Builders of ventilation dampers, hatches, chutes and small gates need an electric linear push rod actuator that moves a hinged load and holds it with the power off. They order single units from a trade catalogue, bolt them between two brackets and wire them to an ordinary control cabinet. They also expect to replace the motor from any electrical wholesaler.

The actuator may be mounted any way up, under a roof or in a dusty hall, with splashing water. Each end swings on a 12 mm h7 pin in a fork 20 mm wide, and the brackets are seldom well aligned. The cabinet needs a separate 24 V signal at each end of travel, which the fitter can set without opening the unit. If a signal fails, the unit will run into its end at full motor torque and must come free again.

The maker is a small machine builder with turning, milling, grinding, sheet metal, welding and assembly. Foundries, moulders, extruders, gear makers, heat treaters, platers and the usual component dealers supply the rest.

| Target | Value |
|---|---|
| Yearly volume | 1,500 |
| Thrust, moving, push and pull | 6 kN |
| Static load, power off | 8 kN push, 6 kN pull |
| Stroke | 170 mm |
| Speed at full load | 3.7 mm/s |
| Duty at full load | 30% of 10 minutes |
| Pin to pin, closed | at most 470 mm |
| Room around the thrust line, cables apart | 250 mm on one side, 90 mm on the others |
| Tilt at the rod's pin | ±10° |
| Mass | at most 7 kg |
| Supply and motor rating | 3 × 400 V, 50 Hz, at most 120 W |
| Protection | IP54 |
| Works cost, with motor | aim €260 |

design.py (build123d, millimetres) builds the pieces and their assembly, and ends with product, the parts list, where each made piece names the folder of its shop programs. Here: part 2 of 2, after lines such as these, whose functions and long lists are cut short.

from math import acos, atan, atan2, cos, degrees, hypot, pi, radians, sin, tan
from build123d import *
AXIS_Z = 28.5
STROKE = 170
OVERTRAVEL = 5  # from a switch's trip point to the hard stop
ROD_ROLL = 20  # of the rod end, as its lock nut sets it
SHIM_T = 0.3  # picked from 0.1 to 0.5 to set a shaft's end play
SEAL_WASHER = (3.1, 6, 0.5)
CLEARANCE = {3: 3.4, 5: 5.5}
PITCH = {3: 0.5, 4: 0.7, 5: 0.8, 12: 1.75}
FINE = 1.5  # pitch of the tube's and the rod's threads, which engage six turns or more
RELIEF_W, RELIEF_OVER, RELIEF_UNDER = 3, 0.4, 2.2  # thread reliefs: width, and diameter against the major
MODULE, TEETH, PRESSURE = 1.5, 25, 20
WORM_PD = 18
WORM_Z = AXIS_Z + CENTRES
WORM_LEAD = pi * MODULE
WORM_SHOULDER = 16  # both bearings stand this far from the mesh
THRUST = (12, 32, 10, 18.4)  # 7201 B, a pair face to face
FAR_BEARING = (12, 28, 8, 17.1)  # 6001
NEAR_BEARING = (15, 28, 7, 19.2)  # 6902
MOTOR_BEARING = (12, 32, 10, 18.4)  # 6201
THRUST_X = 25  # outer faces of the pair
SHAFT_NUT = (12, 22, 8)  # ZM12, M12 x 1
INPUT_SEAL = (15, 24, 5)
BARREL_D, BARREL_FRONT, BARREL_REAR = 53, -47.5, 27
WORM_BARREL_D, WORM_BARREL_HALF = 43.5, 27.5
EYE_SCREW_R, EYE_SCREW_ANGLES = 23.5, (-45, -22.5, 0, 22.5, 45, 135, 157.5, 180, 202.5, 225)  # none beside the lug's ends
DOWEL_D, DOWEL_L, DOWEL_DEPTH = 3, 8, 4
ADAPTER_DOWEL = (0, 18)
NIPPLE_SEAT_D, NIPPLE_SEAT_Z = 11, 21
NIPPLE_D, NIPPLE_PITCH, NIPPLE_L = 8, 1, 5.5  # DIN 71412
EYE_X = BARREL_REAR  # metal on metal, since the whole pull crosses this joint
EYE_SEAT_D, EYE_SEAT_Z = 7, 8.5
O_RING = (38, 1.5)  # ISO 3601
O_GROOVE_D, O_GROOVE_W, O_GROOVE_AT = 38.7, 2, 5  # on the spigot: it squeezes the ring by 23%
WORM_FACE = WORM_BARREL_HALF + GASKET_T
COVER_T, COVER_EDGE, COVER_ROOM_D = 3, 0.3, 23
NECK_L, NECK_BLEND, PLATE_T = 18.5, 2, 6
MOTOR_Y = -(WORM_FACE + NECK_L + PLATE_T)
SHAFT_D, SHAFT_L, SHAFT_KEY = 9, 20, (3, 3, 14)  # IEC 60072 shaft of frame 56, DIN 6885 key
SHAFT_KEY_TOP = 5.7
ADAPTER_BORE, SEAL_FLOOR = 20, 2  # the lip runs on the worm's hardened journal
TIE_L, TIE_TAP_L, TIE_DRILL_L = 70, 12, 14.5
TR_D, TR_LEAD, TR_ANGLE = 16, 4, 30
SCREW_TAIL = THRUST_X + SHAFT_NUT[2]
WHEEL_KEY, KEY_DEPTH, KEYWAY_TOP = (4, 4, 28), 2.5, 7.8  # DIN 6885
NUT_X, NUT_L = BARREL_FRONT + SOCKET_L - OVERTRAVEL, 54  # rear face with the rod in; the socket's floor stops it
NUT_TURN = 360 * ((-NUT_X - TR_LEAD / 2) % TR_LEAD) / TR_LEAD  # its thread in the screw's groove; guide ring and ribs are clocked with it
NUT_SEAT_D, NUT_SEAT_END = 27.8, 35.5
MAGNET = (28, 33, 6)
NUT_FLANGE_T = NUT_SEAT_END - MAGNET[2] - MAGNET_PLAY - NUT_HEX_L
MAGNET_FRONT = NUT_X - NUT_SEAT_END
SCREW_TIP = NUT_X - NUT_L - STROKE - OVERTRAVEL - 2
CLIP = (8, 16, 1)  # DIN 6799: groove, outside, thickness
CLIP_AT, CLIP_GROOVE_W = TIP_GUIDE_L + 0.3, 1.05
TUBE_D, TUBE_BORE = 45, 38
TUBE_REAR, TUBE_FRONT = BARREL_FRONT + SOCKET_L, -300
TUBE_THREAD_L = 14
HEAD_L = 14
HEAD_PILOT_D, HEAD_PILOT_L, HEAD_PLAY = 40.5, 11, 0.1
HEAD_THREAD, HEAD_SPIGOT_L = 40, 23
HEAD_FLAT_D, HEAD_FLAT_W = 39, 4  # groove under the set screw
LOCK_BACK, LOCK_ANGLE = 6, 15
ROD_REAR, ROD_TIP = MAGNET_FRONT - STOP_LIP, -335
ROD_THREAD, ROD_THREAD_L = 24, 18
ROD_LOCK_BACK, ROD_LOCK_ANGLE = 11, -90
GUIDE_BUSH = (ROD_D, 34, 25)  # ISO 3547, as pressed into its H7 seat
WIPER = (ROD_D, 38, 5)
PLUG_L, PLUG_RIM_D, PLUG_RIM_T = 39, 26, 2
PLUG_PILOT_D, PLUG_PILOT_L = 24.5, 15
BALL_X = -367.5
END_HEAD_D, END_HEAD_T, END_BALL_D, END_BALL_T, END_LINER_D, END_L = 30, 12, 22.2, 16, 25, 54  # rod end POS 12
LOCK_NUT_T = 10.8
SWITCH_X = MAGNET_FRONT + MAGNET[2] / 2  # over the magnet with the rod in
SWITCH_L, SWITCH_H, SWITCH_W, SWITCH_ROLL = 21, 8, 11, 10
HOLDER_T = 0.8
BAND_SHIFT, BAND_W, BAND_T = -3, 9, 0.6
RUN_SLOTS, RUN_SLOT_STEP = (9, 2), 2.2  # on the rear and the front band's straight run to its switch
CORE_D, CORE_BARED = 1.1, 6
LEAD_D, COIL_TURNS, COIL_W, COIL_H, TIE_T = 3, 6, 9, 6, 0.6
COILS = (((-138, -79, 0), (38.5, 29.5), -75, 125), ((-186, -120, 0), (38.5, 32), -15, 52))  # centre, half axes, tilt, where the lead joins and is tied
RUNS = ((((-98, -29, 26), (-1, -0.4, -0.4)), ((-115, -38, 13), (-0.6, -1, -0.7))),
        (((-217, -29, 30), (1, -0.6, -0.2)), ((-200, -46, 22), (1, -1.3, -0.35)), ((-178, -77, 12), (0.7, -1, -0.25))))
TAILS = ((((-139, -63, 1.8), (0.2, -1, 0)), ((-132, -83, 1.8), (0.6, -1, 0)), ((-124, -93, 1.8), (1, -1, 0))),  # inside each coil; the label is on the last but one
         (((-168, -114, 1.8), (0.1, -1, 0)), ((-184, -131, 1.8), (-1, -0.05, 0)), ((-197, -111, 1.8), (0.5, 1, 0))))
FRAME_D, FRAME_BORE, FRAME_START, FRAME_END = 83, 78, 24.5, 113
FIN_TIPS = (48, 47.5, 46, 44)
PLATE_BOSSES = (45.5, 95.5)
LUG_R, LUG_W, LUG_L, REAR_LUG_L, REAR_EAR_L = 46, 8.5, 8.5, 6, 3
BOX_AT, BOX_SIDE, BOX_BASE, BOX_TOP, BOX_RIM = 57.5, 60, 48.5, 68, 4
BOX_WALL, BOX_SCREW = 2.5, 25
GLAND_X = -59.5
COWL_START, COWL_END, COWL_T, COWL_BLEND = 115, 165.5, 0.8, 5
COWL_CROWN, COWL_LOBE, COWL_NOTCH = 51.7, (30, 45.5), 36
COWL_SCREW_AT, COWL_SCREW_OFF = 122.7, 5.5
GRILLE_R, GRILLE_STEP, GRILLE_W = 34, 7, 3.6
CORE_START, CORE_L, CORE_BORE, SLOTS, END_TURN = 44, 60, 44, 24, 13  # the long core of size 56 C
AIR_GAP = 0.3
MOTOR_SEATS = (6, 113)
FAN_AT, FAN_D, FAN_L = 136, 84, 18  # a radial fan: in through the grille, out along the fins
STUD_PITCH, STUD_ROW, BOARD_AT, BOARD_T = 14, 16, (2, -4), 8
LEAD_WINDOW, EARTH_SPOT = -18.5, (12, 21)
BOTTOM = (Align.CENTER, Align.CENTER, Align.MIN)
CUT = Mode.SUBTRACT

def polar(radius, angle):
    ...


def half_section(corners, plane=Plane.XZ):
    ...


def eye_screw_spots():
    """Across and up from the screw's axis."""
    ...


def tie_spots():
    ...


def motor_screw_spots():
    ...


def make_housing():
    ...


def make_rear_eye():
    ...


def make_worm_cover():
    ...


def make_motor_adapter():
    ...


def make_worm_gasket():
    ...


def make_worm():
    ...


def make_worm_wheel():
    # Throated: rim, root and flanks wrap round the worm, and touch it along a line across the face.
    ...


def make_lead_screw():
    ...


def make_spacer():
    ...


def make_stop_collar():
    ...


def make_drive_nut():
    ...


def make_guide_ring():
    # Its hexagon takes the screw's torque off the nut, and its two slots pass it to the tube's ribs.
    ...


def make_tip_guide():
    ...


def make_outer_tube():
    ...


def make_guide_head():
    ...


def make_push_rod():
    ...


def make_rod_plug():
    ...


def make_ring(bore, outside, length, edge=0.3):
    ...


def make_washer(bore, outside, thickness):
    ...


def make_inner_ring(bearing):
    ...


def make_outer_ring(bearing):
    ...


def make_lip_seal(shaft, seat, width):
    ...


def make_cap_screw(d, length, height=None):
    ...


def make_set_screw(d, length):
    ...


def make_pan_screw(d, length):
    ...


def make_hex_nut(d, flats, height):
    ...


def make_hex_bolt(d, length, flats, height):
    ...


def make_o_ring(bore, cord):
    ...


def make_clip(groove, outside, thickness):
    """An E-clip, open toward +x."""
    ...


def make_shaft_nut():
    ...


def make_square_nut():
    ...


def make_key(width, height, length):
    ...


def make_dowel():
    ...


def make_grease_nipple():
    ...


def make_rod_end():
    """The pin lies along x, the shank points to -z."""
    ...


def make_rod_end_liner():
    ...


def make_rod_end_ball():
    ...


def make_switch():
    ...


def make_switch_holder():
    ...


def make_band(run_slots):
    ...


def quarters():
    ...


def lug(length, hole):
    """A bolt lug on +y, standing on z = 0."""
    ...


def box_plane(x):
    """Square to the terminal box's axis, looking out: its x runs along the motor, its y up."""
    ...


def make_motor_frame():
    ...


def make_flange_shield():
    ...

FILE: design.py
def make_rear_shield():
    seat, back = MOTOR_BEARING[1], MOTOR_SEATS[1] + MOTOR_BEARING[2]
    with BuildPart() as shield:
        revolve(half_section([(seat, MOTOR_SEATS[1] - 1), (seat + 7, MOTOR_SEATS[1] - 1), (seat + 8, back - 1), (FRAME_BORE - 10, back - 1), (FRAME_BORE - 4, FRAME_END + 3), (FRAME_BORE - 4, FRAME_END - 2.5), (FRAME_BORE, FRAME_END - 2.5),
                              (FRAME_BORE, FRAME_END), (FRAME_D, FRAME_END), (FRAME_D, FRAME_END + 5), (FRAME_BORE - 6, back + 2), (30, back + 2), (28, back + 6), (22, back + 6), (22, back + 0.8), (seat, back + 0.8)]), Axis.Z)
        with Locations((0, 0, FRAME_END)), quarters():
            add(lug(REAR_EAR_L, 4.3))
        with PolarLocations(0, 3, 0, 270):
            with Locations((COWL_SCREW_OFF + 1.2, 36, COWL_SCREW_AT + 1.5)):
                Box(8, COWL_CROWN - 38, 7.5, align=(Align.CENTER, Align.MIN, Align.CENTER))
            with Locations((COWL_SCREW_OFF, COWL_CROWN, COWL_SCREW_AT)):
                Cylinder(3 / 2, 18, rotation=(90, 0, 0), mode=CUT)
    return shield.part


def cowl_section(at, inset):
    crown, (edge, shoulder), notch = COWL_CROWN - inset, (COWL_LOBE[0] - inset, COWL_LOBE[1] - inset), COWL_NOTCH - 0.8 * inset
    with BuildSketch(Plane.XY.offset(at)) as section:
        with BuildLine():
            for angle in range(0, 360, 90):
                spots = [Vector(p).rotate(Axis.Z, angle) for p in ((-edge, shoulder), (0, crown), (edge, shoulder), (notch, notch), (shoulder, edge))]
                ThreePointArc(spots[:3])
                Polyline(spots[2:])
        make_face()
        fillet(vertices(), 5 - inset / 2)
    return section.sketch


def cowl_body(inset):
    end = COWL_END - inset
    with BuildPart() as body:
        loft([cowl_section(COWL_START, inset), cowl_section(COWL_END + 1, inset + 0.8)], ruled=True)
        with BuildSketch(Plane.XZ):
            with BuildLine():
                dome = RadiusArc((0, end), (42 - inset / 2, end - 2), 440)
                edge = TangentArc(dome @ 1, (56 - inset, end - 12 + inset / 2), tangent=dome % 1)
                Polyline(edge @ 1, (56 - inset, COWL_START - 1), (0, COWL_START - 1), (0, end))
            make_face()
        revolve(axis=Axis.Z, mode=Mode.INTERSECT)
        fillet(body.edges().filter_by(GeomType.BSPLINE).filter_by_position(Axis.Z, end - 12, end), COWL_BLEND - inset)
    return body.part


def make_fan_cowl():
    with BuildPart() as cowl:
        add(cowl_body(0))
        add(cowl_body(COWL_T), mode=CUT)
        with BuildSketch(Plane.XY.offset(COWL_END)):
            for k in range(-3, 3):
                across = (k + 0.5) * GRILLE_STEP
                inner, outer = max(abs(across) + 4, 14.5), (GRILLE_R ** 2 - across ** 2) ** 0.5
                with quarters(), Locations(((inner + outer) / 2, across)):
                    SlotOverall(outer - inner, GRILLE_W)
        extrude(amount=-6, mode=CUT)
        with PolarLocations(0, 3, 0, 270), Locations((COWL_SCREW_OFF, COWL_CROWN, COWL_SCREW_AT)):
            Cylinder(CLEARANCE[3] / 2, 6, rotation=(90, 0, 0), mode=CUT)
        with Locations((0, 0, COWL_END - 0.4)):
            Torus(9, 0.9)
    return cowl.part


def make_terminal_lid():
    height = BOX_TOP - BOX_BASE
    with BuildPart() as lid:
        with BuildSketch(box_plane(BOX_BASE + 1)):
            RectangleRounded(BOX_SIDE, BOX_SIDE, 2)
        extrude(amount=height - 1, taper=1.5)
        fillet(lid.faces().sort_by(Axis.X)[0].edges(), 1.5)
        with BuildSketch(box_plane(BOX_BASE + BOX_RIM)):
            with GridLocations(2 * BOX_SCREW + 6, 2 * BOX_SCREW + 6, 2, 2):
                RectangleRounded(15, 15, 4)
        extrude(amount=height, mode=CUT)
        with BuildSketch(box_plane(BOX_BASE + 1)):
            RectangleRounded(BOX_SIDE + 1.5, BOX_SIDE + 1.5, 2.5)
        extrude(amount=BOX_RIM - 1)
        with BuildSketch(box_plane(BOX_BASE + 1)):
            Rectangle(BOX_SIDE - 2 * BOX_WALL - 1, BOX_SIDE - 2 * BOX_WALL - 1)
            with GridLocations(2 * BOX_SCREW + 6, 2 * BOX_SCREW + 6, 2, 2):
                RectangleRounded(19, 19, 6, mode=CUT)
        extrude(amount=height - 1 - 2, mode=CUT)
        with Locations(box_plane(BOX_BASE + 1)), GridLocations(2 * BOX_SCREW, 2 * BOX_SCREW, 2, 2):
            Cylinder(2.15, BOX_RIM, align=BOTTOM, mode=CUT)
        with Locations((GLAND_X, BOX_SIDE / 2 + 0.8, BOX_AT)):
            Box(15.5, 3, 24, align=(Align.CENTER, Align.MAX, Align.CENTER))
        with Locations((GLAND_X, BOX_SIDE / 2, BOX_AT)):
            Cylinder(6, 10, rotation=(90, 0, 0), mode=CUT)
    return lid.part


def make_lid_gasket():
    with BuildPart() as seal:
        with BuildSketch(box_plane(BOX_BASE)):
            RectangleRounded(BOX_SIDE, BOX_SIDE, 2.5)
            Rectangle(BOX_SIDE - 8, 2 * BOX_SCREW - 9, mode=CUT)
            Rectangle(2 * BOX_SCREW - 9, BOX_SIDE - 8, mode=CUT)
            with GridLocations(2 * BOX_SCREW, 2 * BOX_SCREW, 2, 2):
                Circle(2.15, mode=CUT)
        extrude(amount=1.2)  # the lid squeezes it to 1
    return seal.part


def make_gland():
    with BuildPart() as gland:
        revolve(half_section([(7, -6), (12, -6), (12, 13), (15.5, 13), (14.5, 17), (11.5, 19), (6, 19), (6, 16), (7, 16)]), Axis.Z)
        for at, height in ((0, 4), (6, 7)):
            with Locations((0, 0, at)):
                add(make_hex_nut(12, 15.5, height))
    return gland.part


def make_rating_plate():
    with BuildPart() as plate:
        with BuildSketch(Plane.YZ.offset(FIN_TIPS[0])):
            with Locations((0, sum(PLATE_BOSSES) / 2 + 1)):
                RectangleRounded(26, 62, 2)
        extrude(amount=0.6)
    return plate.part


def make_stator_core():
    with BuildPart() as core:
        with BuildSketch(Plane.XY.offset(CORE_START)):
            Circle(FRAME_BORE / 2)
            Circle(CORE_BORE / 2, mode=CUT)
            with PolarLocations(CORE_BORE / 2 + 6, SLOTS):
                SlotOverall(10, 3.6, mode=CUT)
            with PolarLocations(CORE_BORE / 2, SLOTS):
                Rectangle(4, 1.6, mode=CUT)
        extrude(amount=CORE_L)
    return core.part


def make_stator_winding():
    with BuildPart() as winding:
        with BuildSketch(Plane.XY.offset(CORE_START - 5)):
            with PolarLocations(CORE_BORE / 2 + 6, SLOTS):
                SlotOverall(10, 3.6)
        extrude(amount=CORE_L + 10)
        with BuildSketch(Plane.XZ):
            with Locations([(CORE_BORE / 2 + 6.5, CORE_START + CORE_L / 2 + side * (CORE_L + END_TURN + 1) / 2) for side in (-1, 1)]):
                RectangleRounded(12.4, END_TURN - 1, 4)
        revolve(axis=Axis.Z)
    return winding.part


def make_rotor():
    outside, end = CORE_BORE - 2 * AIR_GAP, CORE_START + CORE_L
    with BuildPart() as rotor:
        revolve(half_section([(15, CORE_START), (28, CORE_START), (30, CORE_START - 6), (outside - 2, CORE_START - 6), (outside - 1, CORE_START), (outside, CORE_START),
                              (outside, end), (outside - 1, end), (outside - 2, end + 6), (30, end + 6), (28, end), (15, end)]), Axis.Z)
    return rotor.part


def make_motor_shaft():
    journal, inner = MOTOR_BEARING[0], MOTOR_SEATS[0] + MOTOR_BEARING[2]
    with BuildPart() as shaft:
        revolve(half_section([(0, -SHAFT_L), (SHAFT_D, -SHAFT_L, 0.5), (SHAFT_D, 0), (journal, 0, 0.3), (journal, inner), (15, inner), (15, MOTOR_SEATS[1]), (journal, MOTOR_SEATS[1]), (journal, FAN_AT + FAN_L + 1, 0.5), (0, FAN_AT + FAN_L + 1)]), Axis.Z)
        with Locations((SHAFT_KEY_TOP - SHAFT_KEY[1], 0, -SHAFT_L / 2 - 1)):
            add(make_key(*SHAFT_KEY))
    return shaft.part


def make_fan():
    with BuildPart() as fan:
        revolve(half_section([(12, FAN_AT - 4), (20, FAN_AT - 4), (20, FAN_AT + 2), (FAN_D - 14, FAN_AT - 3), (FAN_D - 14, FAN_AT - 1.5), (20, FAN_AT + 3.5), (20, FAN_AT + FAN_L - 2), (12, FAN_AT + FAN_L - 2)]), Axis.Z)
        blade = half_section([(19, FAN_AT + 3), (FAN_D - 16, FAN_AT - 2), (FAN_D, FAN_AT - 2), (FAN_D, FAN_AT + FAN_L, 4), (44, FAN_AT + FAN_L), (19, FAN_AT + 8)])
        with PolarLocations(0, 7):
            add(extrude(blade, 0.75, both=True, mode=Mode.PRIVATE))
    return fan.part


def stud_spots():
    return [(BOARD_AT[0] + row * STUD_ROW / 2, BOARD_AT[1] + k * STUD_PITCH) for row in (-1, 1) for k in (-1, 0, 1)]


def make_terminal_board():
    with BuildPart() as board:
        with BuildSketch(box_plane(FRAME_D / 2)):
            with Locations(BOARD_AT):
                RectangleRounded(STUD_ROW + 12, 3 * STUD_PITCH - 2, 2)
        extrude(amount=BOARD_T)
    return board.part


def make_terminal_stud():
    with BuildPart() as stud:
        Cylinder(2, 11, align=BOTTOM)
        Cylinder(4.5, 1, align=BOTTOM)
        with BuildSketch(Plane.XY.offset(1), Plane.XY.offset(5.2)):
            RegularPolygon(3.5, 6, major_radius=False)
        extrude(amount=3.2)
    return stud.part


def make_star_link():
    with BuildPart() as link:
        with BuildSketch():
            SlotOverall(2 * STUD_PITCH + 8, 8, rotation=90)
            with GridLocations(0, STUD_PITCH, 1, 3):
                Circle(2, mode=CUT)
        extrude(amount=1)
    return link.part


def make_cable_tie():
    with BuildPart() as tie:
        with BuildSketch(Plane.XZ):
            RectangleRounded(COIL_W + LEAD_D + 2 * TIE_T, COIL_H + 2 * TIE_T, 2)
            RectangleRounded(COIL_W + LEAD_D, COIL_H, 2 - TIE_T, mode=CUT)
            with Locations((-COIL_W / 2 - 4.5, 0)):
                Rectangle(5, 2 * TIE_T)
        extrude(amount=1.2, both=True)
    return tie.part


def make_lead_label():
    with BuildPart() as label:
        with BuildSketch(Plane.YZ):
            Circle(LEAD_D / 2 + 0.3)
            Rectangle(10, 0.4, align=(Align.MIN, Align.CENTER))
            Circle(LEAD_D / 2, mode=CUT)
        extrude(amount=5, both=True)
    return label.part


# ================================================================ Places
def outward(x, turn=0):
    """On the screw's axis, z toward the rod end, x up."""
    return Location((x, 0, AXIS_Z), (0, -90, 0)) * Rot(0, 0, turn)


def rearward(x):
    return Location((x, 0, AXIS_Z), (0, 90, 0))


def motorward(y, turn=0):
    """On the worm's axis, z toward the motor, y up."""
    return Location((0, y, WORM_Z), (90, 0, 0)) * Rot(0, 0, turn)


def coverward(y):
    return Location((0, y, WORM_Z), (-90, 0, 0))


def in_box(height):
    return MOTOR * box_plane(height).location


RADIAL = Rot(0, 90, 0)
FLIP = Rot(180, 0, 0)
MOTOR = motorward(MOTOR_Y)
WORM_TURN = -90  # a groove of the worm over a tooth of the wheel
SWITCH_XS = (SWITCH_X, SWITCH_X - STROKE)
SWITCHES = [outward(x, SWITCH_ROLL) * Rot(0, turn, 0) for x, turn in zip(SWITCH_XS, (0, 180))]  # their leads leave toward each other
QUARTERS = range(0, 360, 90)


def on_coil(coil, angle, inward, z):
    """A place on a coiled lead, x along the lead as it is laid clockwise."""
    centre, (long, short), tilt = coil[:3]
    spot = Vector((long - inward) * cos(radians(angle)), (short - inward) * sin(radians(angle)), z).rotate(Axis.Z, tilt) + centre
    way = Vector((long - inward) * sin(radians(angle)), -(short - inward) * cos(radians(angle))).rotate(Axis.Z, tilt)
    return Plane(spot, x_dir=way, z_dir=(0, 0, 1))


def cable_point(spot, way):
    return ["frame", [round(v, 2) for v in spot], [round(v, 3) for v in Vector(way).normalized()]]


def switch_lead(x, side, run, coil, tail):
    start = (outward(x + side * (SWITCH_L + 1) / 2, SWITCH_ROLL) * Pos(0, -(TUBE_D + SWITCH_H - HOLDER_T) / 2)).position
    first, steps = coil[3], COIL_TURNS * 6 - 1
    turns = [on_coil(coil, first - 60 * k, COIL_W * k / steps, LEAD_D * (1.2 - 0.6 * cos(radians(30 * k)))) for k in range(steps + 1)]
    return [cable_point(start, (side, 0, 0)), *(cable_point(*p) for p in run), *(cable_point(t.origin, t.x_dir) for t in turns), *(cable_point(*p) for p in tail)]


def switch_core(lead, side):
    """One of a lead's two cores: it lies in the sheath and stands out at the free end."""
    points = [(Vector(spot) + (0, 0, side * CORE_D / 2), way) for body, spot, way in lead]
    end, way = points[-1]
    return [cable_point(*p) for p in (*points, (end + Vector(way) * CORE_BARED, way))]


def box_cable(points):
    box = Plane(in_box(0))
    return [cable_point(box.from_local_coords(p), box.from_local_coords(way) - box.origin) for p, way in points]


def supply_core(k):
    # From the gland's mouth to stud U1, V1 or W1, or to the earth screw
    across, out = polar(1.5, 90 * k)
    points = [((across, BOX_SIDE / 2 + y, out - GLAND_X), (0, -1, 0)) for y in (15, -6)]
    if k == 3:
        return box_cable(points + [((7, 18.5, 53), (0.6, -0.1, -0.8)), ((*EARTH_SPOT, FRAME_D / 2 + 3), (0, 0.2, -1))])
    x, y = stud_spots()[k]
    return box_cable(points + [((x + 2.5, y + 2.5, FRAME_D / 2 + BOARD_T + 4.7), (-1, -1, -0.5))])


def winding_lead(k, stud):
    """From the end turns through the frame's window to a stud."""
    across, far = (-14, -6, 10, -10, 6, 14)[k], k > 2
    height, floor = FRAME_D / 2 + BOARD_T + 2.6, ((CORE_BORE / 2 + 12.6) ** 2 - across ** 2) ** 0.5
    points = [((LEAD_WINDOW, across, floor), (0, 0, 1)), ((LEAD_WINDOW, across, BOX_BASE - 2), (0, 0, 1))]
    if far:
        points += [((LEAD_WINDOW + 12, stud[1] + STUD_PITCH / 2 - 1, height + 4), (1, 0, 0)), ((stud[0] - 3, stud[1] + 2, height + 4), (1, -0.7, 0))]
    else:
        points += [((stud[0] - 3.5, stud[1], height), (1, 0, 0))]
    return box_cable(points)


def thread(male, d, pitch, start, end, across=(0, 0)):
    return {"male": male, "d": d, "pitch": pitch, "from": [*across, start], "to": [*across, end]}


def copies(name, count):
    return [f"{name}-{k + 1}" for k in range(count)]


if __name__ == "__main__":
    thrust_inner, thrust_outer = make_inner_ring(THRUST), make_outer_ring(THRUST)
    motor_inner, motor_outer = make_inner_ring(MOTOR_BEARING), make_outer_ring(MOTOR_BEARING)
    dowel, worm_gasket, seal_washer = make_dowel(), make_worm_gasket(), make_washer(*SEAL_WASHER)
    eye_screw, tie_bolt, motor_screw = make_cap_screw(3, 16), make_cap_screw(3, TIE_L), make_hex_bolt(5, 16, 8, 3.5)
    switch, holder, tie, label = make_switch(), make_switch_holder(), make_cable_tie(), make_lead_label()
    front_bolt, rear_bolt, shield_nut = make_cap_screw(4, 20, 3), make_cap_screw(4, 14, 2.5), make_square_nut()
    cowl_screw, box_screw, stud, motor_seal = make_pan_screw(3, 8), make_pan_screw(4, 7), make_terminal_stud(), make_lip_seal(12, 22, 5)
    assembly = Compound(children=[
        Location((0, 0, AXIS_Z)) * make_housing(),  # Gear housing-1
        rearward(EYE_X) * make_rear_eye(),  # Rear eye-1
        rearward(EYE_X - O_GROOVE_AT) * make_o_ring(*O_RING),  # Eye O-ring-1
        rearward(BARREL_REAR - DOWEL_DEPTH) * Pos(0, EYE_SCREW_R) * dowel,  # Dowel-1
        motorward(DOWEL_DEPTH - WORM_BARREL_HALF) * Pos(ADAPTER_DOWEL) * dowel,  # Dowel-2
        *[rearward(EYE_X + EYE_SEAT_Z) * Pos(-up, across) * eye_screw for across, up in eye_screw_spots()],  # Eye screw
        *[place * worm_gasket for place in (coverward(WORM_BARREL_HALF), motorward(-WORM_BARREL_HALF))],  # Worm gasket
        coverward(WORM_FACE) * make_worm_cover(),  # Worm cover-1
        motorward(-WORM_FACE) * make_motor_adapter(),  # Motor adapter-1
        *[coverward(WORM_FACE + COVER_T) * Pos(spot) * seal_washer for spot in tie_spots()],  # Sealing washer
        *[coverward(WORM_FACE + COVER_T + SEAL_WASHER[2]) * Pos(spot) * tie_bolt for spot in tie_spots()],  # Tie bolt
        *[coverward(MOTOR_Y + PLATE_T) * Pos(spot) * motor_screw for spot in motor_screw_spots()],  # Motor screw
        Location((0, 0, WORM_Z + NIPPLE_SEAT_Z)) * make_grease_nipple(),  # Grease nipple-1
        motorward(0, WORM_TURN) * make_worm(),  # Worm-1
        coverward(WORM_SHOULDER) * make_inner_ring(FAR_BEARING),  # Far bearing inner-1
        coverward(WORM_SHOULDER) * make_outer_ring(FAR_BEARING),  # Far bearing outer-1
        coverward(WORM_SHOULDER + FAR_BEARING[2]) * make_washer(20, FAR_BEARING[1] - 0.1, SHIM_T),  # Worm shim-1
        motorward(-WORM_SHOULDER) * make_inner_ring(NEAR_BEARING),  # Near bearing inner-1
        motorward(-WORM_SHOULDER) * make_outer_ring(NEAR_BEARING),  # Near bearing outer-1
        coverward(-WORM_FACE - SEAL_FLOOR) * make_lip_seal(*INPUT_SEAL),  # Input seal-1
        outward(0) * make_lead_screw(),  # Lead screw-1
        outward(0) * make_worm_wheel(),  # Worm wheel-1
        outward(0) * Pos(THRUST[0] / 2 - KEY_DEPTH, 0) * make_key(*WHEEL_KEY),  # Wheel key-1
        outward(-THRUST_X) * make_spacer(),  # Spacer-1
        *[place * thrust_inner for place in (rearward(-THRUST_X), outward(THRUST_X))],  # Thrust bearing inner
        *[place * thrust_outer for place in (rearward(-THRUST_X), outward(THRUST_X))],  # Thrust bearing outer
        rearward(THRUST_X) * make_washer(26, THRUST[1] - 0.1, SHIM_T),  # Thrust shim-1
        rearward(THRUST_X) * make_shaft_nut(),  # Shaft nut-1
        outward(SCREW_TIP - 0.15) * make_tip_guide(),  # Tip guide-1
        outward(SCREW_TIP - CLIP_AT) * make_clip(*CLIP),  # Tip clip-1
        outward(NUT_X, NUT_TURN) * make_drive_nut(),  # Drive nut-1
        outward(NUT_X - NUT_FLANGE_T, NUT_TURN) * make_guide_ring(),  # Guide ring-1
        rearward(MAGNET_FRONT) * make_ring(*MAGNET),  # Magnet ring-1
        outward(MAGNET_FRONT) * make_stop_collar(),  # Stop collar-1
        outward(ROD_REAR, ROD_LOCK_ANGLE) * make_push_rod(),  # Push rod-1
        outward(ROD_TIP) * make_rod_plug(),  # Rod plug-1
        outward(ROD_TIP + ROD_LOCK_BACK, ROD_LOCK_ANGLE) * RADIAL * Pos(0, 0, (ROD_THREAD - RELIEF_UNDER) / 2 + 4) * make_set_screw(4, 4),  # Plug set screw-1
        outward(ROD_TIP, ROD_ROLL - 15) * make_hex_nut(12, 18, LOCK_NUT_T),  # Lock nut-1
        outward(BALL_X, ROD_ROLL) * make_rod_end(),  # Rod end-1
        outward(BALL_X, ROD_ROLL) * RADIAL * make_rod_end_liner(),  # Rod end liner-1
        outward(BALL_X, ROD_ROLL) * RADIAL * make_rod_end_ball(),  # Rod end ball-1
        outward(TUBE_REAR, NUT_TURN) * make_outer_tube(),  # Outer tube-1
        outward(TUBE_FRONT) * make_guide_head(),  # Guide head-1
        outward(TUBE_FRONT + HEAD_SPIGOT_L) * make_ring(*GUIDE_BUSH),  # Guide bush-1
        outward(TUBE_FRONT - HEAD_L + WIPER[2]) * make_lip_seal(*WIPER),  # Rod wiper-1
        outward(TUBE_FRONT + LOCK_BACK, LOCK_ANGLE) * RADIAL * Pos(0, 0, HEAD_FLAT_D / 2 + 3) * make_set_screw(3, 3),  # Head set screw-1
        *[place * switch for place in SWITCHES],  # Limit switch
        *[place * holder for place in SWITCHES],  # Switch holder
        outward(SWITCH_XS[0] + BAND_SHIFT, SWITCH_ROLL) * make_band(RUN_SLOTS[0]),  # Rear band clamp-1
        outward(SWITCH_XS[1] + BAND_SHIFT, SWITCH_ROLL) * make_band(RUN_SLOTS[1]),  # Front band clamp-1
        *[on_coil(coil, coil[3], COIL_W / 2, COIL_H / 2 + TIE_T).location * Rot(0, 0, 90) * tie for coil in COILS],  # Cable tie
        *[Plane(tail[-2][0], x_dir=tail[-2][1], z_dir=(0, 0, 1)).location * label for tail in TAILS],  # Lead label
        MOTOR * make_motor_frame(),  # Motor frame-1
        MOTOR * make_flange_shield(),  # Flange shield-1
        MOTOR * make_rear_shield(),  # Rear shield-1
        MOTOR * make_fan_cowl(),  # Fan cowl-1
        MOTOR * make_terminal_lid(),  # Terminal lid-1
        MOTOR * make_lid_gasket(),  # Lid gasket-1
        MOTOR * Location((GLAND_X, BOX_SIDE / 2 + 0.8, BOX_AT), (-90, 0, 0)) * make_gland(),  # Cable gland-1
        MOTOR * make_rating_plate(),  # Rating plate-1
        MOTOR * make_stator_core(),  # Stator core-1
        MOTOR * make_stator_winding(),  # Stator winding-1
        MOTOR * make_rotor(),  # Rotor-1
        MOTOR * Rot(0, 0, WORM_TURN) * make_motor_shaft(),  # Motor shaft-1
        MOTOR * make_fan(),  # Fan-1
        *[MOTOR * Pos(0, 0, at) * motor_inner for at in MOTOR_SEATS],  # Motor bearing inner
        *[MOTOR * Pos(0, 0, at) * motor_outer for at in MOTOR_SEATS],  # Motor bearing outer
        MOTOR * Pos(0, 0, MOTOR_SEATS[1] + MOTOR_BEARING[2]) * make_ring(25, 31.5, 0.8, 0.1),  # Wave washer-1
        *[MOTOR * place * motor_seal for place in (Pos(0, 0, 5.3) * FLIP, Pos(0, 0, MOTOR_SEATS[1] + MOTOR_BEARING[2] + 1))],  # Motor seal
        *[MOTOR * Pos(*polar(LUG_R, angle), FRAME_START - LUG_L) * FLIP * front_bolt for angle in QUARTERS],  # Front shield bolt
        *[MOTOR * Pos(*polar(LUG_R, angle), FRAME_END + REAR_EAR_L) * rear_bolt for angle in QUARTERS],  # Rear shield bolt
        *[MOTOR * Rot(0, 0, angle) * Pos(0, LUG_R, at) * shield_nut for at in (FRAME_START + LUG_L, FRAME_END - REAR_LUG_L - 3) for angle in QUARTERS],  # Shield nut
        *[MOTOR * Rot(0, 0, angle) * Location((COWL_SCREW_OFF, COWL_CROWN - 0.1, COWL_SCREW_AT), (-90, 0, 0)) * cowl_screw for angle in QUARTERS[:3]],  # Cowl screw
        *[in_box(BOX_BASE + BOX_RIM) * Pos(i * BOX_SCREW, j * BOX_SCREW) * box_screw for i in (-1, 1) for j in (-1, 1)],  # Lid screw
        in_box(FRAME_D / 2) * Pos(EARTH_SPOT) * box_screw,  # Earth screw-1
        MOTOR * make_terminal_board(),  # Terminal board-1
        *[in_box(FRAME_D / 2 + BOARD_T) * Pos(spot) * stud for spot in stud_spots()],  # Terminal stud
        in_box(FRAME_D / 2 + BOARD_T + 4.2) * Pos(stud_spots()[4]) * make_star_link(),  # Star link-1
    ])

    MOTOR_NAME = "three-phase induction motor IEC 56 C B14, 4 poles, 230/400 V 120 W, 1370 rpm, class F, IP55"
    MOTOR_PARTS = {  # copies, material, finish, grams each
        "Motor frame": (1, "aluminium A380", "silver paint", 330), "Flange shield": (1, "aluminium A380", "silver paint", 125), "Rear shield": (1, "aluminium A380", "silver paint", 85),
        "Fan cowl": (1, "steel DC01", "silver paint", 155), "Terminal lid": (1, "aluminium A380", "silver paint", 45), "Lid gasket": (1, "rubber NBR", "dark grey rubber", 1),
        "Cable gland": (1, "PA6", "black plastic", 4), "Rating plate": (1, "aluminium 1050-H14", "aluminium", 3),
        "Stator core": (1, "electrical steel M400-50A", "dark grey steel", 1115), "Stator winding": (1, "copper", "copper", 540),
        "Rotor": (1, "electrical steel M400-50A", "steel", 580), "Motor shaft": (1, "steel C45", "steel", 195), "Fan": (1, "PP", "black plastic", 14),
        "Motor bearing inner": (2, "bearing steel 100Cr6", "steel", 11), "Motor bearing outer": (2, "bearing steel 100Cr6", "steel", 26),
        "Wave washer": (1, "spring steel", "blackened steel", 1), "Motor seal": (2, "rubber NBR", "black rubber", 2),
        "Front shield bolt": (4, "bolt steel 23MnB4", "silver paint", 3), "Rear shield bolt": (4, "bolt steel 23MnB4", "silver paint", 2), "Shield nut": (8, "mild steel S235", "zinc steel", 0.6),
        "Cowl screw": (3, "bolt steel 23MnB4", "zinc steel", 1), "Lid screw": (4, "bolt steel 23MnB4", "silver paint", 2), "Earth screw": (1, "brass C260", "brass", 2),
        "Terminal board": (1, "bakelite", "#d8d2c0 plastic", 13), "Terminal stud": (6, "brass C260", "brass", 3), "Star link": (1, "brass C260", "brass", 2)}
    ROD_END_NAME = "rod end POS 12, male M12, bronze liner"
    THRUST_NAME = "angular contact ball bearing 7201 B, 12 x 32 x 10"
    SWITCH_NAME = "reed switch, normally closed, 24 V 0.1 A, with holder and 1.5 m lead"
    ROD_L, TUBE_L = ROD_REAR - ROD_TIP, TUBE_REAR - TUBE_FRONT
    THRUST_N, STALL_N, SPEED = 6000, 15000, round(1370 / TEETH * TR_LEAD / 60, 1)
    LEADS = [switch_lead(*lead) for lead in zip(SWITCH_XS, (-1, 1), RUNS, COILS, TAILS)]
    OUT, REAR, UP, TO_MOTOR, TO_COVER = [-1, 0, 0], [1, 0, 0], [0, 0, 1], [0, -1, 0], [0, 1, 0]

    def made(name, material, finish, *threads):
        return {name: {"folder": name.lower().replace(" ", "_"), "material": material, "finish": finish, **({"threads": list(threads)} if threads else {})}}

    def put(names, way, travel, **more):
        return {"put": [names] if isinstance(names, str) else names, "from": list(way), "travel": travel, **more}

    def radial(angle):
        return [0, round(sin(radians(angle)), 4), round(cos(radians(angle)), 4)]

    product = {
        "name": "Right-angle worm-drive electric linear actuator",
        "yearly": 1500,
        "pieces": {
            # The three A356 castings leave the foundry in temper T6 (yield 200 MPa), and are machined in it.
            **made("Gear housing", "aluminium A356", "silver paint", {"male": False, "d": TUBE_D, "pitch": FINE, "from": [BARREL_FRONT, 0, 0], "to": [TUBE_REAR - RELIEF_W, 0, 0]}),
            **made("Rear eye", "aluminium A356", "silver paint"),
            **made("Motor adapter", "aluminium A356", "silver paint"),
            **made("Worm cover", "aluminium 6061-T6", "silver paint"),
            **made("Worm gasket", "card", "grey card"),
            **made("Worm", "case-hardening steel 16MnCr5", "steel"),
            # A throat takes a hobber with radial feed, so the wheel comes from a gear maker's range
            "Worm wheel": {"bought": f"throated worm wheel, CuSn12, module {MODULE}, {TEETH} teeth, for a one-start right-hand worm of {WORM_PD} pitch diameter, bore 12 H7 with keyway",
                           "finish": "bronze", "material": "phosphor bronze", "grams": 140},
            **made("Lead screw", "steel C45", "steel", thread(True, SHAFT_NUT[0], 1, -SCREW_TAIL, -THRUST_X - 0.5)),
            **made("Spacer", "free-cutting steel 11SMnPb30", "steel"),
            **made("Stop collar", "aluminium 6061-T6", "aluminium"),
            **made("Tip guide", "acetal (POM)", "white plastic"),
            # Drawn CuSn8 bar with a yield of at least 250 MPa, for the nut's shoulder
            **made("Drive nut", "phosphor bronze", "bronze", thread(True, ROD_THREAD, FINE, NUT_SEAT_END + RELIEF_W, NUT_L)),
            **made("Guide ring", "acetal (POM)", "white plastic"),
            **made("Push rod", "structural steel S355", "chrome", thread(False, ROD_THREAD, FINE, 0, ROD_THREAD_L), thread(False, ROD_THREAD, FINE, ROD_L - PLUG_PILOT_L, ROD_L - PLUG_L - 1)),
            **made("Rod plug", "stainless steel 303", "stainless steel", thread(True, ROD_THREAD, FINE, -PLUG_PILOT_L, -PLUG_L)),
            **made("Outer tube", "aluminium 6063-T6", "aluminium", thread(True, TUBE_D, FINE, 0, TUBE_THREAD_L - 1), thread(False, HEAD_THREAD, FINE, TUBE_L - HEAD_PILOT_L - 1, TUBE_L - HEAD_SPIGOT_L - 1)),
            **made("Guide head", "aluminium 6061-T6", "aluminium", thread(True, HEAD_THREAD, FINE, -HEAD_PILOT_L - RELIEF_W, -HEAD_SPIGOT_L)),
            "Guide bush": {"bought": "wrapped bronze bush with grease pockets, ISO 3547, 30 x 34 x 25", "finish": "bronze", "material": "phosphor bronze", "grams": 42},
            "Eye O-ring": {"bought": f"ORING {O_RING[0]}x{O_RING[1]}", "material": "rubber NBR"},
            "Dowel": {"bought": f"ISO2338 {DOWEL_D}x{DOWEL_L}"},
            # Eye screws and tie bolts are of class 12.9; they and the motor screws go in with removable thread locker
            # At 3 kN each the eye screws keep their joint shut in a stall, with 200 MPa under their heads.
            "Eye screw": {"bought": "ISO4762 M3x16", "finish": "silver paint"},
            "Tie bolt": {"bought": f"ISO4762 M3x{TIE_L}", "finish": "zinc steel"},
            # Hexagon heads: a spanner reaches all four beside the barrel, so the motor comes off with the gearbox left shut.
            "Motor screw": {"bought": "ISO4017 M5x16", "finish": "silver paint"},
            "Sealing washer": {"bought": "copper sealing washer 3 x 6 x 0.5", "finish": "copper", "material": "copper", "grams": 0.1},
            "Worm shim": {"bought": f"shim ring DIN 988 20 x 28 x {SHIM_T}", "finish": "steel", "material": "steel DC01", "grams": 0.7},

            "Thrust shim": {"bought": f"bearing shim ring 26 x 32 x {SHIM_T}", "finish": "steel", "material": "steel DC01", "grams": 0.6},
            "Tip clip": {"bought": f"DIN6799 {CLIP[0]}"},
            "Shaft nut": {"bought": "precision lock nut ZM12, M12 x 1, with two locking screws", "finish": "blackened steel", "material": "steel C45", "grams": 15,
                          "threads": [thread(False, SHAFT_NUT[0], 1, 0, SHAFT_NUT[2])]},
            "Lock nut": {"bought": "ISO4032 M12", "finish": "blackened steel"},
            # With this screw out, its hole takes a grease gun for the lead screw and the nut.
            "Plug set screw": {"bought": "ISO4026 M4x4", "finish": "blackened steel"},
            "Head set screw": {"bought": "ISO4026 M3x3", "finish": "blackened steel"},
            "Wheel key": {"bought": "parallel key DIN 6885 A 4 x 4 x 28", "finish": "steel", "material": "steel C45", "grams": 3.4},
            "Grease nipple": {"bought": "grease nipple DIN 71412 A M8 x 1", "finish": "brass", "material": "brass C360", "grams": 4, "threads": [thread(True, NIPPLE_D, NIPPLE_PITCH, 0, -NIPPLE_L)]},
            "Far bearing inner": {"bought": "BEARING 6001"}, "Far bearing outer": {"bought": "BEARING 6001"},
            "Near bearing inner": {"bought": "BEARING 6902"}, "Near bearing outer": {"bought": "BEARING 6902"},
            "Thrust bearing inner": {"bought": THRUST_NAME, "finish": "steel", "material": "bearing steel 100Cr6", "grams": 11},
            "Thrust bearing outer": {"bought": THRUST_NAME, "finish": "steel", "material": "bearing steel 100Cr6", "grams": 25},
            "Input seal": {"bought": "radial shaft lip seal 15 x 24 x 5 NBR", "finish": "black rubber", "material": "rubber NBR", "grams": 3},
            # The wiper's lip points outward, and lets air out as the rod runs in.
            "Rod wiper": {"bought": "metal-cased rod wiper lip seal 30 x 38 x 5 PU", "finish": "black rubber", "material": "TPU", "grams": 5},
            "Magnet ring": {"bought": "bonded neodymium ring magnet 33 x 28 x 6, axial", "finish": "#3a3532 plastic", "material": "bonded NdFeB", "grams": 9},
            "Rod end": {"bought": ROD_END_NAME, "finish": "zinc steel", "material": "steel C45", "grams": 55, "threads": [thread(True, 12, PITCH[12], -19, -END_L)]},
            "Rod end liner": {"bought": ROD_END_NAME, "finish": "bronze", "material": "phosphor bronze", "grams": 13},
            "Rod end ball": {"bought": ROD_END_NAME, "finish": "chrome", "material": "bearing steel 100Cr6", "grams": 26},
            "Limit switch": {"bought": SWITCH_NAME, "finish": "black plastic", "material": "PA6", "grams": 3},
            "Switch holder": {"bought": SWITCH_NAME, "finish": "nickel", "material": "stainless steel 304", "grams": 3},
            **{f"{end} band clamp": {"bought": f"worm-drive band clamp {span} x 9, stainless", "finish": "stainless steel", "material": "stainless steel 304", "grams": 13} for end, span in (("Rear", "32-60"), ("Front", "40-60"))},
            "Cable tie": {"bought": "twist tie 80 mm", "finish": "black plastic", "material": "PVC", "grams": 0.2},
            "Lead label": {"bought": "cable flag label 10 mm", "finish": "white plastic", "material": "PVC", "grams": 0.1},
            **{name: {"bought": MOTOR_NAME, "material": material, "finish": finish, "grams": grams} for name, (count, material, finish, grams) in MOTOR_PARTS.items()},
        },
        "bodies": {
            "frame": ["Gear housing-1"],
            "worm": ["Worm-1", "Far bearing inner-1", "Near bearing inner-1", "Motor shaft-1", "Rotor-1", "Fan-1", *copies("Motor bearing inner", 2)],
            "screw": ["Lead screw-1", "Worm wheel-1", "Wheel key-1", "Spacer-1", *copies("Thrust bearing inner", 2), "Shaft nut-1", "Tip guide-1", "Tip clip-1"],
            "rod": ["Push rod-1", "Drive nut-1", "Guide ring-1", "Magnet ring-1", "Stop collar-1", "Rod plug-1", "Plug set screw-1", "Lock nut-1", "Rod end-1", "Rod end liner-1"],
            "ball": ["Rod end ball-1"],
        },
        "joins": [
            *[[dowel, "Gear housing-1", "press"] for dowel in copies("Dowel", 2)], ["Input seal-1", "Motor adapter-1", "press"], ["Guide bush-1", "Guide head-1", "press"], ["Rod wiper-1", "Guide head-1", "press"],
            ["Far bearing inner-1", "Worm-1", "press"], ["Near bearing inner-1", "Worm-1", "press"],
            # Removable locking compound seals the four large threads, and keeps the screw's reversing torque from undoing the tube.
            ["Drive nut-1", "Push rod-1", "glue"], ["Rod plug-1", "Push rod-1", "glue"], ["Outer tube-1", "Gear housing-1", "glue"], ["Guide head-1", "Outer tube-1", "glue"],
            *[[f"{end} band clamp-1", other, "clamp"] for k, end in ((1, "Rear"), (2, "Front")) for other in ("Outer tube-1", f"Switch holder-{k}")],
        ],
        "joints": [
            {"name": "stroke", "type": "slide", "on": "frame", "moves": "rod", "at": [TUBE_FRONT, 0, AXIS_Z], "axis": OUT, "range": [-OVERTRAVEL, STROKE + OVERTRAVEL]},
            {"name": "screw", "type": "hinge", "on": "frame", "moves": "screw", "at": [0, 0, AXIS_Z], "axis": REAR},
            {"name": "worm", "type": "hinge", "on": "frame", "moves": "worm", "at": [0, 0, WORM_Z], "axis": TO_COVER},
            {"name": "rod end", "type": "ball", "on": "rod", "moves": "ball", "at": [BALL_X, 0, AXIS_Z], "axis": radial(ROD_ROLL), "range": {"tilt": [-12, 12], "lean": [-12, 12], "turn": [-180, 180]}, "slack": True},
        ],
        # No face of either stop turns. After a stall on one, the screw comes free with 7 N m, and the motor starts with 15.
        "stops": [{"joint": "stroke", "at": -OVERTRAVEL, "between": ["Drive nut-1", "Gear housing-1"]}, {"joint": "stroke", "at": STROKE + OVERTRAVEL, "between": ["Stop collar-1", "Guide bush-1"]}],
        "couples": [
            {"follows": "screw", "drive": "stroke", "ratio": 360 / TR_LEAD, "between": ["Lead screw-1", "Drive nut-1"]},
            {"follows": "worm", "drive": "screw", "ratio": TEETH, "between": ["Worm-1", "Worm wheel-1"]},
        ],
        # Grease: the gearbox is packed with 25 cm3 of synthetic (PAO) lithium EP gear grease NLGI 2, which stays behind the open front bearing in any mounting position; no fluid grease, no polyglycol.
        # Screw and ribs take lithium EP grease NLGI 2 with MoS2, which mixes with it. Duty: 30% of 10 minutes at full load.
        # (0.84 - 0.04 of drag) N m x 25 x 0.51 (worm, friction 0.075) x 0.42 (screw, 0.12) on a 4 mm lead, less bearing and guides, gives 6.5 kN; run in (0.056 and 0.10), 8.2 kN.
        # The throated flanks then see 290 MPa (ISO/TR 14521). Worm (4.8 degrees) and screw (5.2 degrees) lock at rest, each behind the other, so there is no brake.
        # The peak is the motor's stall, 2.2 times its torque: 23 N m at the wheel, with 105 MPa on its keyway and 120 on the nut's shoulder. Run in, and with the rotor's blow, it is 26 kN, with 213 MPa on that shoulder, under the drawn bronze's 250.
        "drives": [{"joint": "stroke", "by": ["Stator core-1", "Rotor-1"], "rated": THRUST_N, "peak": STALL_N, "speed": SPEED, "brake": False}],
        "tools": [{"on": "Rod end ball-1", "at": [BALL_X, 0, AXIS_Z], "payload_kg": THRUST_N / 10}],
        # Supply: 3 x 400 V 50 Hz, 0.5 A (1.7 A at the start), from a motor breaker set to 0.5 A and two reversing contactors in the customer's cabinet, to studs U1, V1, W1 and the earth screw.
        # Motor: six 0.5 mm2 leads join the winding to the studs; the link on W2, U2, V2 makes the star.
        # Limits: 24 V DC, 0.1 A from the cabinet; each normally closed reed switch, opened by the magnet through the tube's wall, has its own two-core lead and drops the latching relay of its direction. The cabinet's stop button drops both.
        "cables": [
            *[{"d": LEAD_D, "finish": "light grey plastic", "through": lead} for lead in LEADS],
            *[{"d": CORE_D, "finish": f"{colour} plastic", "through": switch_core(lead, side)} for lead in LEADS for side, colour in ((1, "brown"), (-1, "blue"))],
            {"d": 6.4, "finish": "black rubber", "through": box_cable([((0, BOX_SIDE / 2 + y, -GLAND_X), (0, -1, 0)) for y in (16, -6)])},
            *[{"d": 2, "finish": f"{colour} plastic", "through": supply_core(k)} for k, colour in enumerate(("brown", "black", "grey", "green"))],
            *[{"d": 1.5, "finish": f"{colour} plastic", "through": winding_lead(k, spot)} for k, (spot, colour) in enumerate(zip(stud_spots(), ("brown", "black", "grey") * 2))],
        ],
        "order": [
            {"group": "spindle", "steps": [
                {"put": ["Lead screw-1"]}, put("Spacer-1", REAR, 65), put(["Thrust bearing inner-1", "Thrust bearing outer-1"], REAR, 60),
                put("Wheel key-1", UP, 10), put("Worm wheel-1", REAR, 50), put(["Thrust bearing inner-2", "Thrust bearing outer-2"], REAR, 20), put("Shaft nut-1", REAR, 10)]},
            {"group": "eye", "steps": [{"put": ["Rear eye-1"]}, put("Eye O-ring-1", OUT, 10)]},
            {"group": "worm shaft", "steps": [{"put": ["Worm-1"]}, put(["Near bearing inner-1", "Near bearing outer-1"], TO_MOTOR, 40)]},
            # The motor comes assembled, so its parts go in as one
            {"group": "motor", "steps": [
                {"put": [copy for name, part in MOTOR_PARTS.items() for copy in copies(name, part[0])]},
                put("Motor adapter-1", TO_COVER, 30), put("Input seal-1", TO_COVER, 15), put(copies("Motor screw", 4), TO_COVER, 20)]},
            {"group": "head", "steps": [{"put": ["Guide head-1"]}, put("Guide bush-1", REAR, 30), put("Rod wiper-1", OUT, 10)]},
            {"group": "rod end", "steps": [{"put": ["Rod end-1", "Rod end liner-1", "Rod end ball-1"]}, put("Lock nut-1", REAR, 40), put("Rod plug-1", REAR, 30)]},
            {"put": ["Gear housing-1"]}, put("Dowel-1", REAR, 10), put("@spindle", REAR, 330),
            put("Thrust shim-1", REAR, 15), put("@eye", REAR, 20), put(copies("Eye screw", 10), REAR, 20),
            put("@worm shaft", TO_MOTOR, 12 * WORM_LEAD, lead=WORM_LEAD, at=[0, 0, WORM_Z]), put(["Far bearing inner-1", "Far bearing outer-1"], TO_COVER, 15),
            # The housing is lowered onto the upright motor with its cover side open, where the worm's end is turned until the key is in.
            put("Dowel-2", TO_MOTOR, 10), put("Worm gasket-2", TO_MOTOR, 30), put("@motor", TO_MOTOR, 30), put("Worm shim-1", TO_COVER, 10), put("Worm gasket-1", TO_COVER, 10), put("Worm cover-1", TO_COVER, 10),
            put(copies("Sealing washer", 4), TO_COVER, 5), put(copies("Tie bolt", 4), TO_COVER, 75),
            put("Drive nut-1", OUT, 248, lead=TR_LEAD, at=[0, 0, AXIS_Z]), put("Guide ring-1", OUT, 240), put("Magnet ring-1", OUT, 220), put("Stop collar-1", OUT, 215),
            put("Tip guide-1", OUT, 20), put("Tip clip-1", [0, 0, -1], 15),
            # The nut is first run 40 mm out, since the ribs turn it back along the screw as the tube is screwed home.
            put("Push rod-1", OUT, 215), put("Outer tube-1", OUT, 310), put("@head", OUT, 65), put("Head set screw-1", radial(LOCK_ANGLE), 10),
            put("@rod end", OUT, 45), put("Plug set screw-1", radial(ROD_LOCK_ANGLE), 10), put("Grease nipple-1", UP, 10),
            *[step for k, end, travel in ((1, "Rear", 320), (2, "Front", 150)) for step in (put([f"Limit switch-{k}", f"Switch holder-{k}"], radial(SWITCH_ROLL - 90), 10), put(f"{end} band clamp-1", OUT, travel))],
            {"put": copies("Cable tie", 2) + copies("Lead label", 2), "in_place": "tied"},
        ],
        "show": [{"move": {"stroke": STROKE}, "seconds": 3, "steady": True}, {"move": {"rod end.tilt": 10}, "seconds": 0.4}, {"move": {"rod end.tilt": 0}, "seconds": 0.4}, {"move": {"stroke": 0}, "seconds": 3, "steady": True}],
        "stands": False,
        "mounted": ["Rear eye-1"],
        "carries": [{"on": ["Rod end ball-1"], "newtons": THRUST_N, "way": OUT}],
        "spec": {"grams": 5900, "volts": 400, "watts": 120, "ip": 54,
                 "work": [{"drive": "stroke", "by": "motor", "out": "stroke", "travel": STROKE, "newtons": THRUST_N, "rated": THRUST_N}],
                 # The static rating, then a stall in push and in pull.
                 "loads": [{"on": "Rod end ball-1", "newtons": newtons, "way": way, "at": [BALL_X, 0, AXIS_Z]} for newtons, way in ((8000, REAR), (STALL_N, REAR), (STALL_N, OUT))]},
    }
    product["pieces"]["Flange shield"]["threads"] = [thread(False, 5, PITCH[5], 0, 13, spot) for spot in motor_screw_spots()]
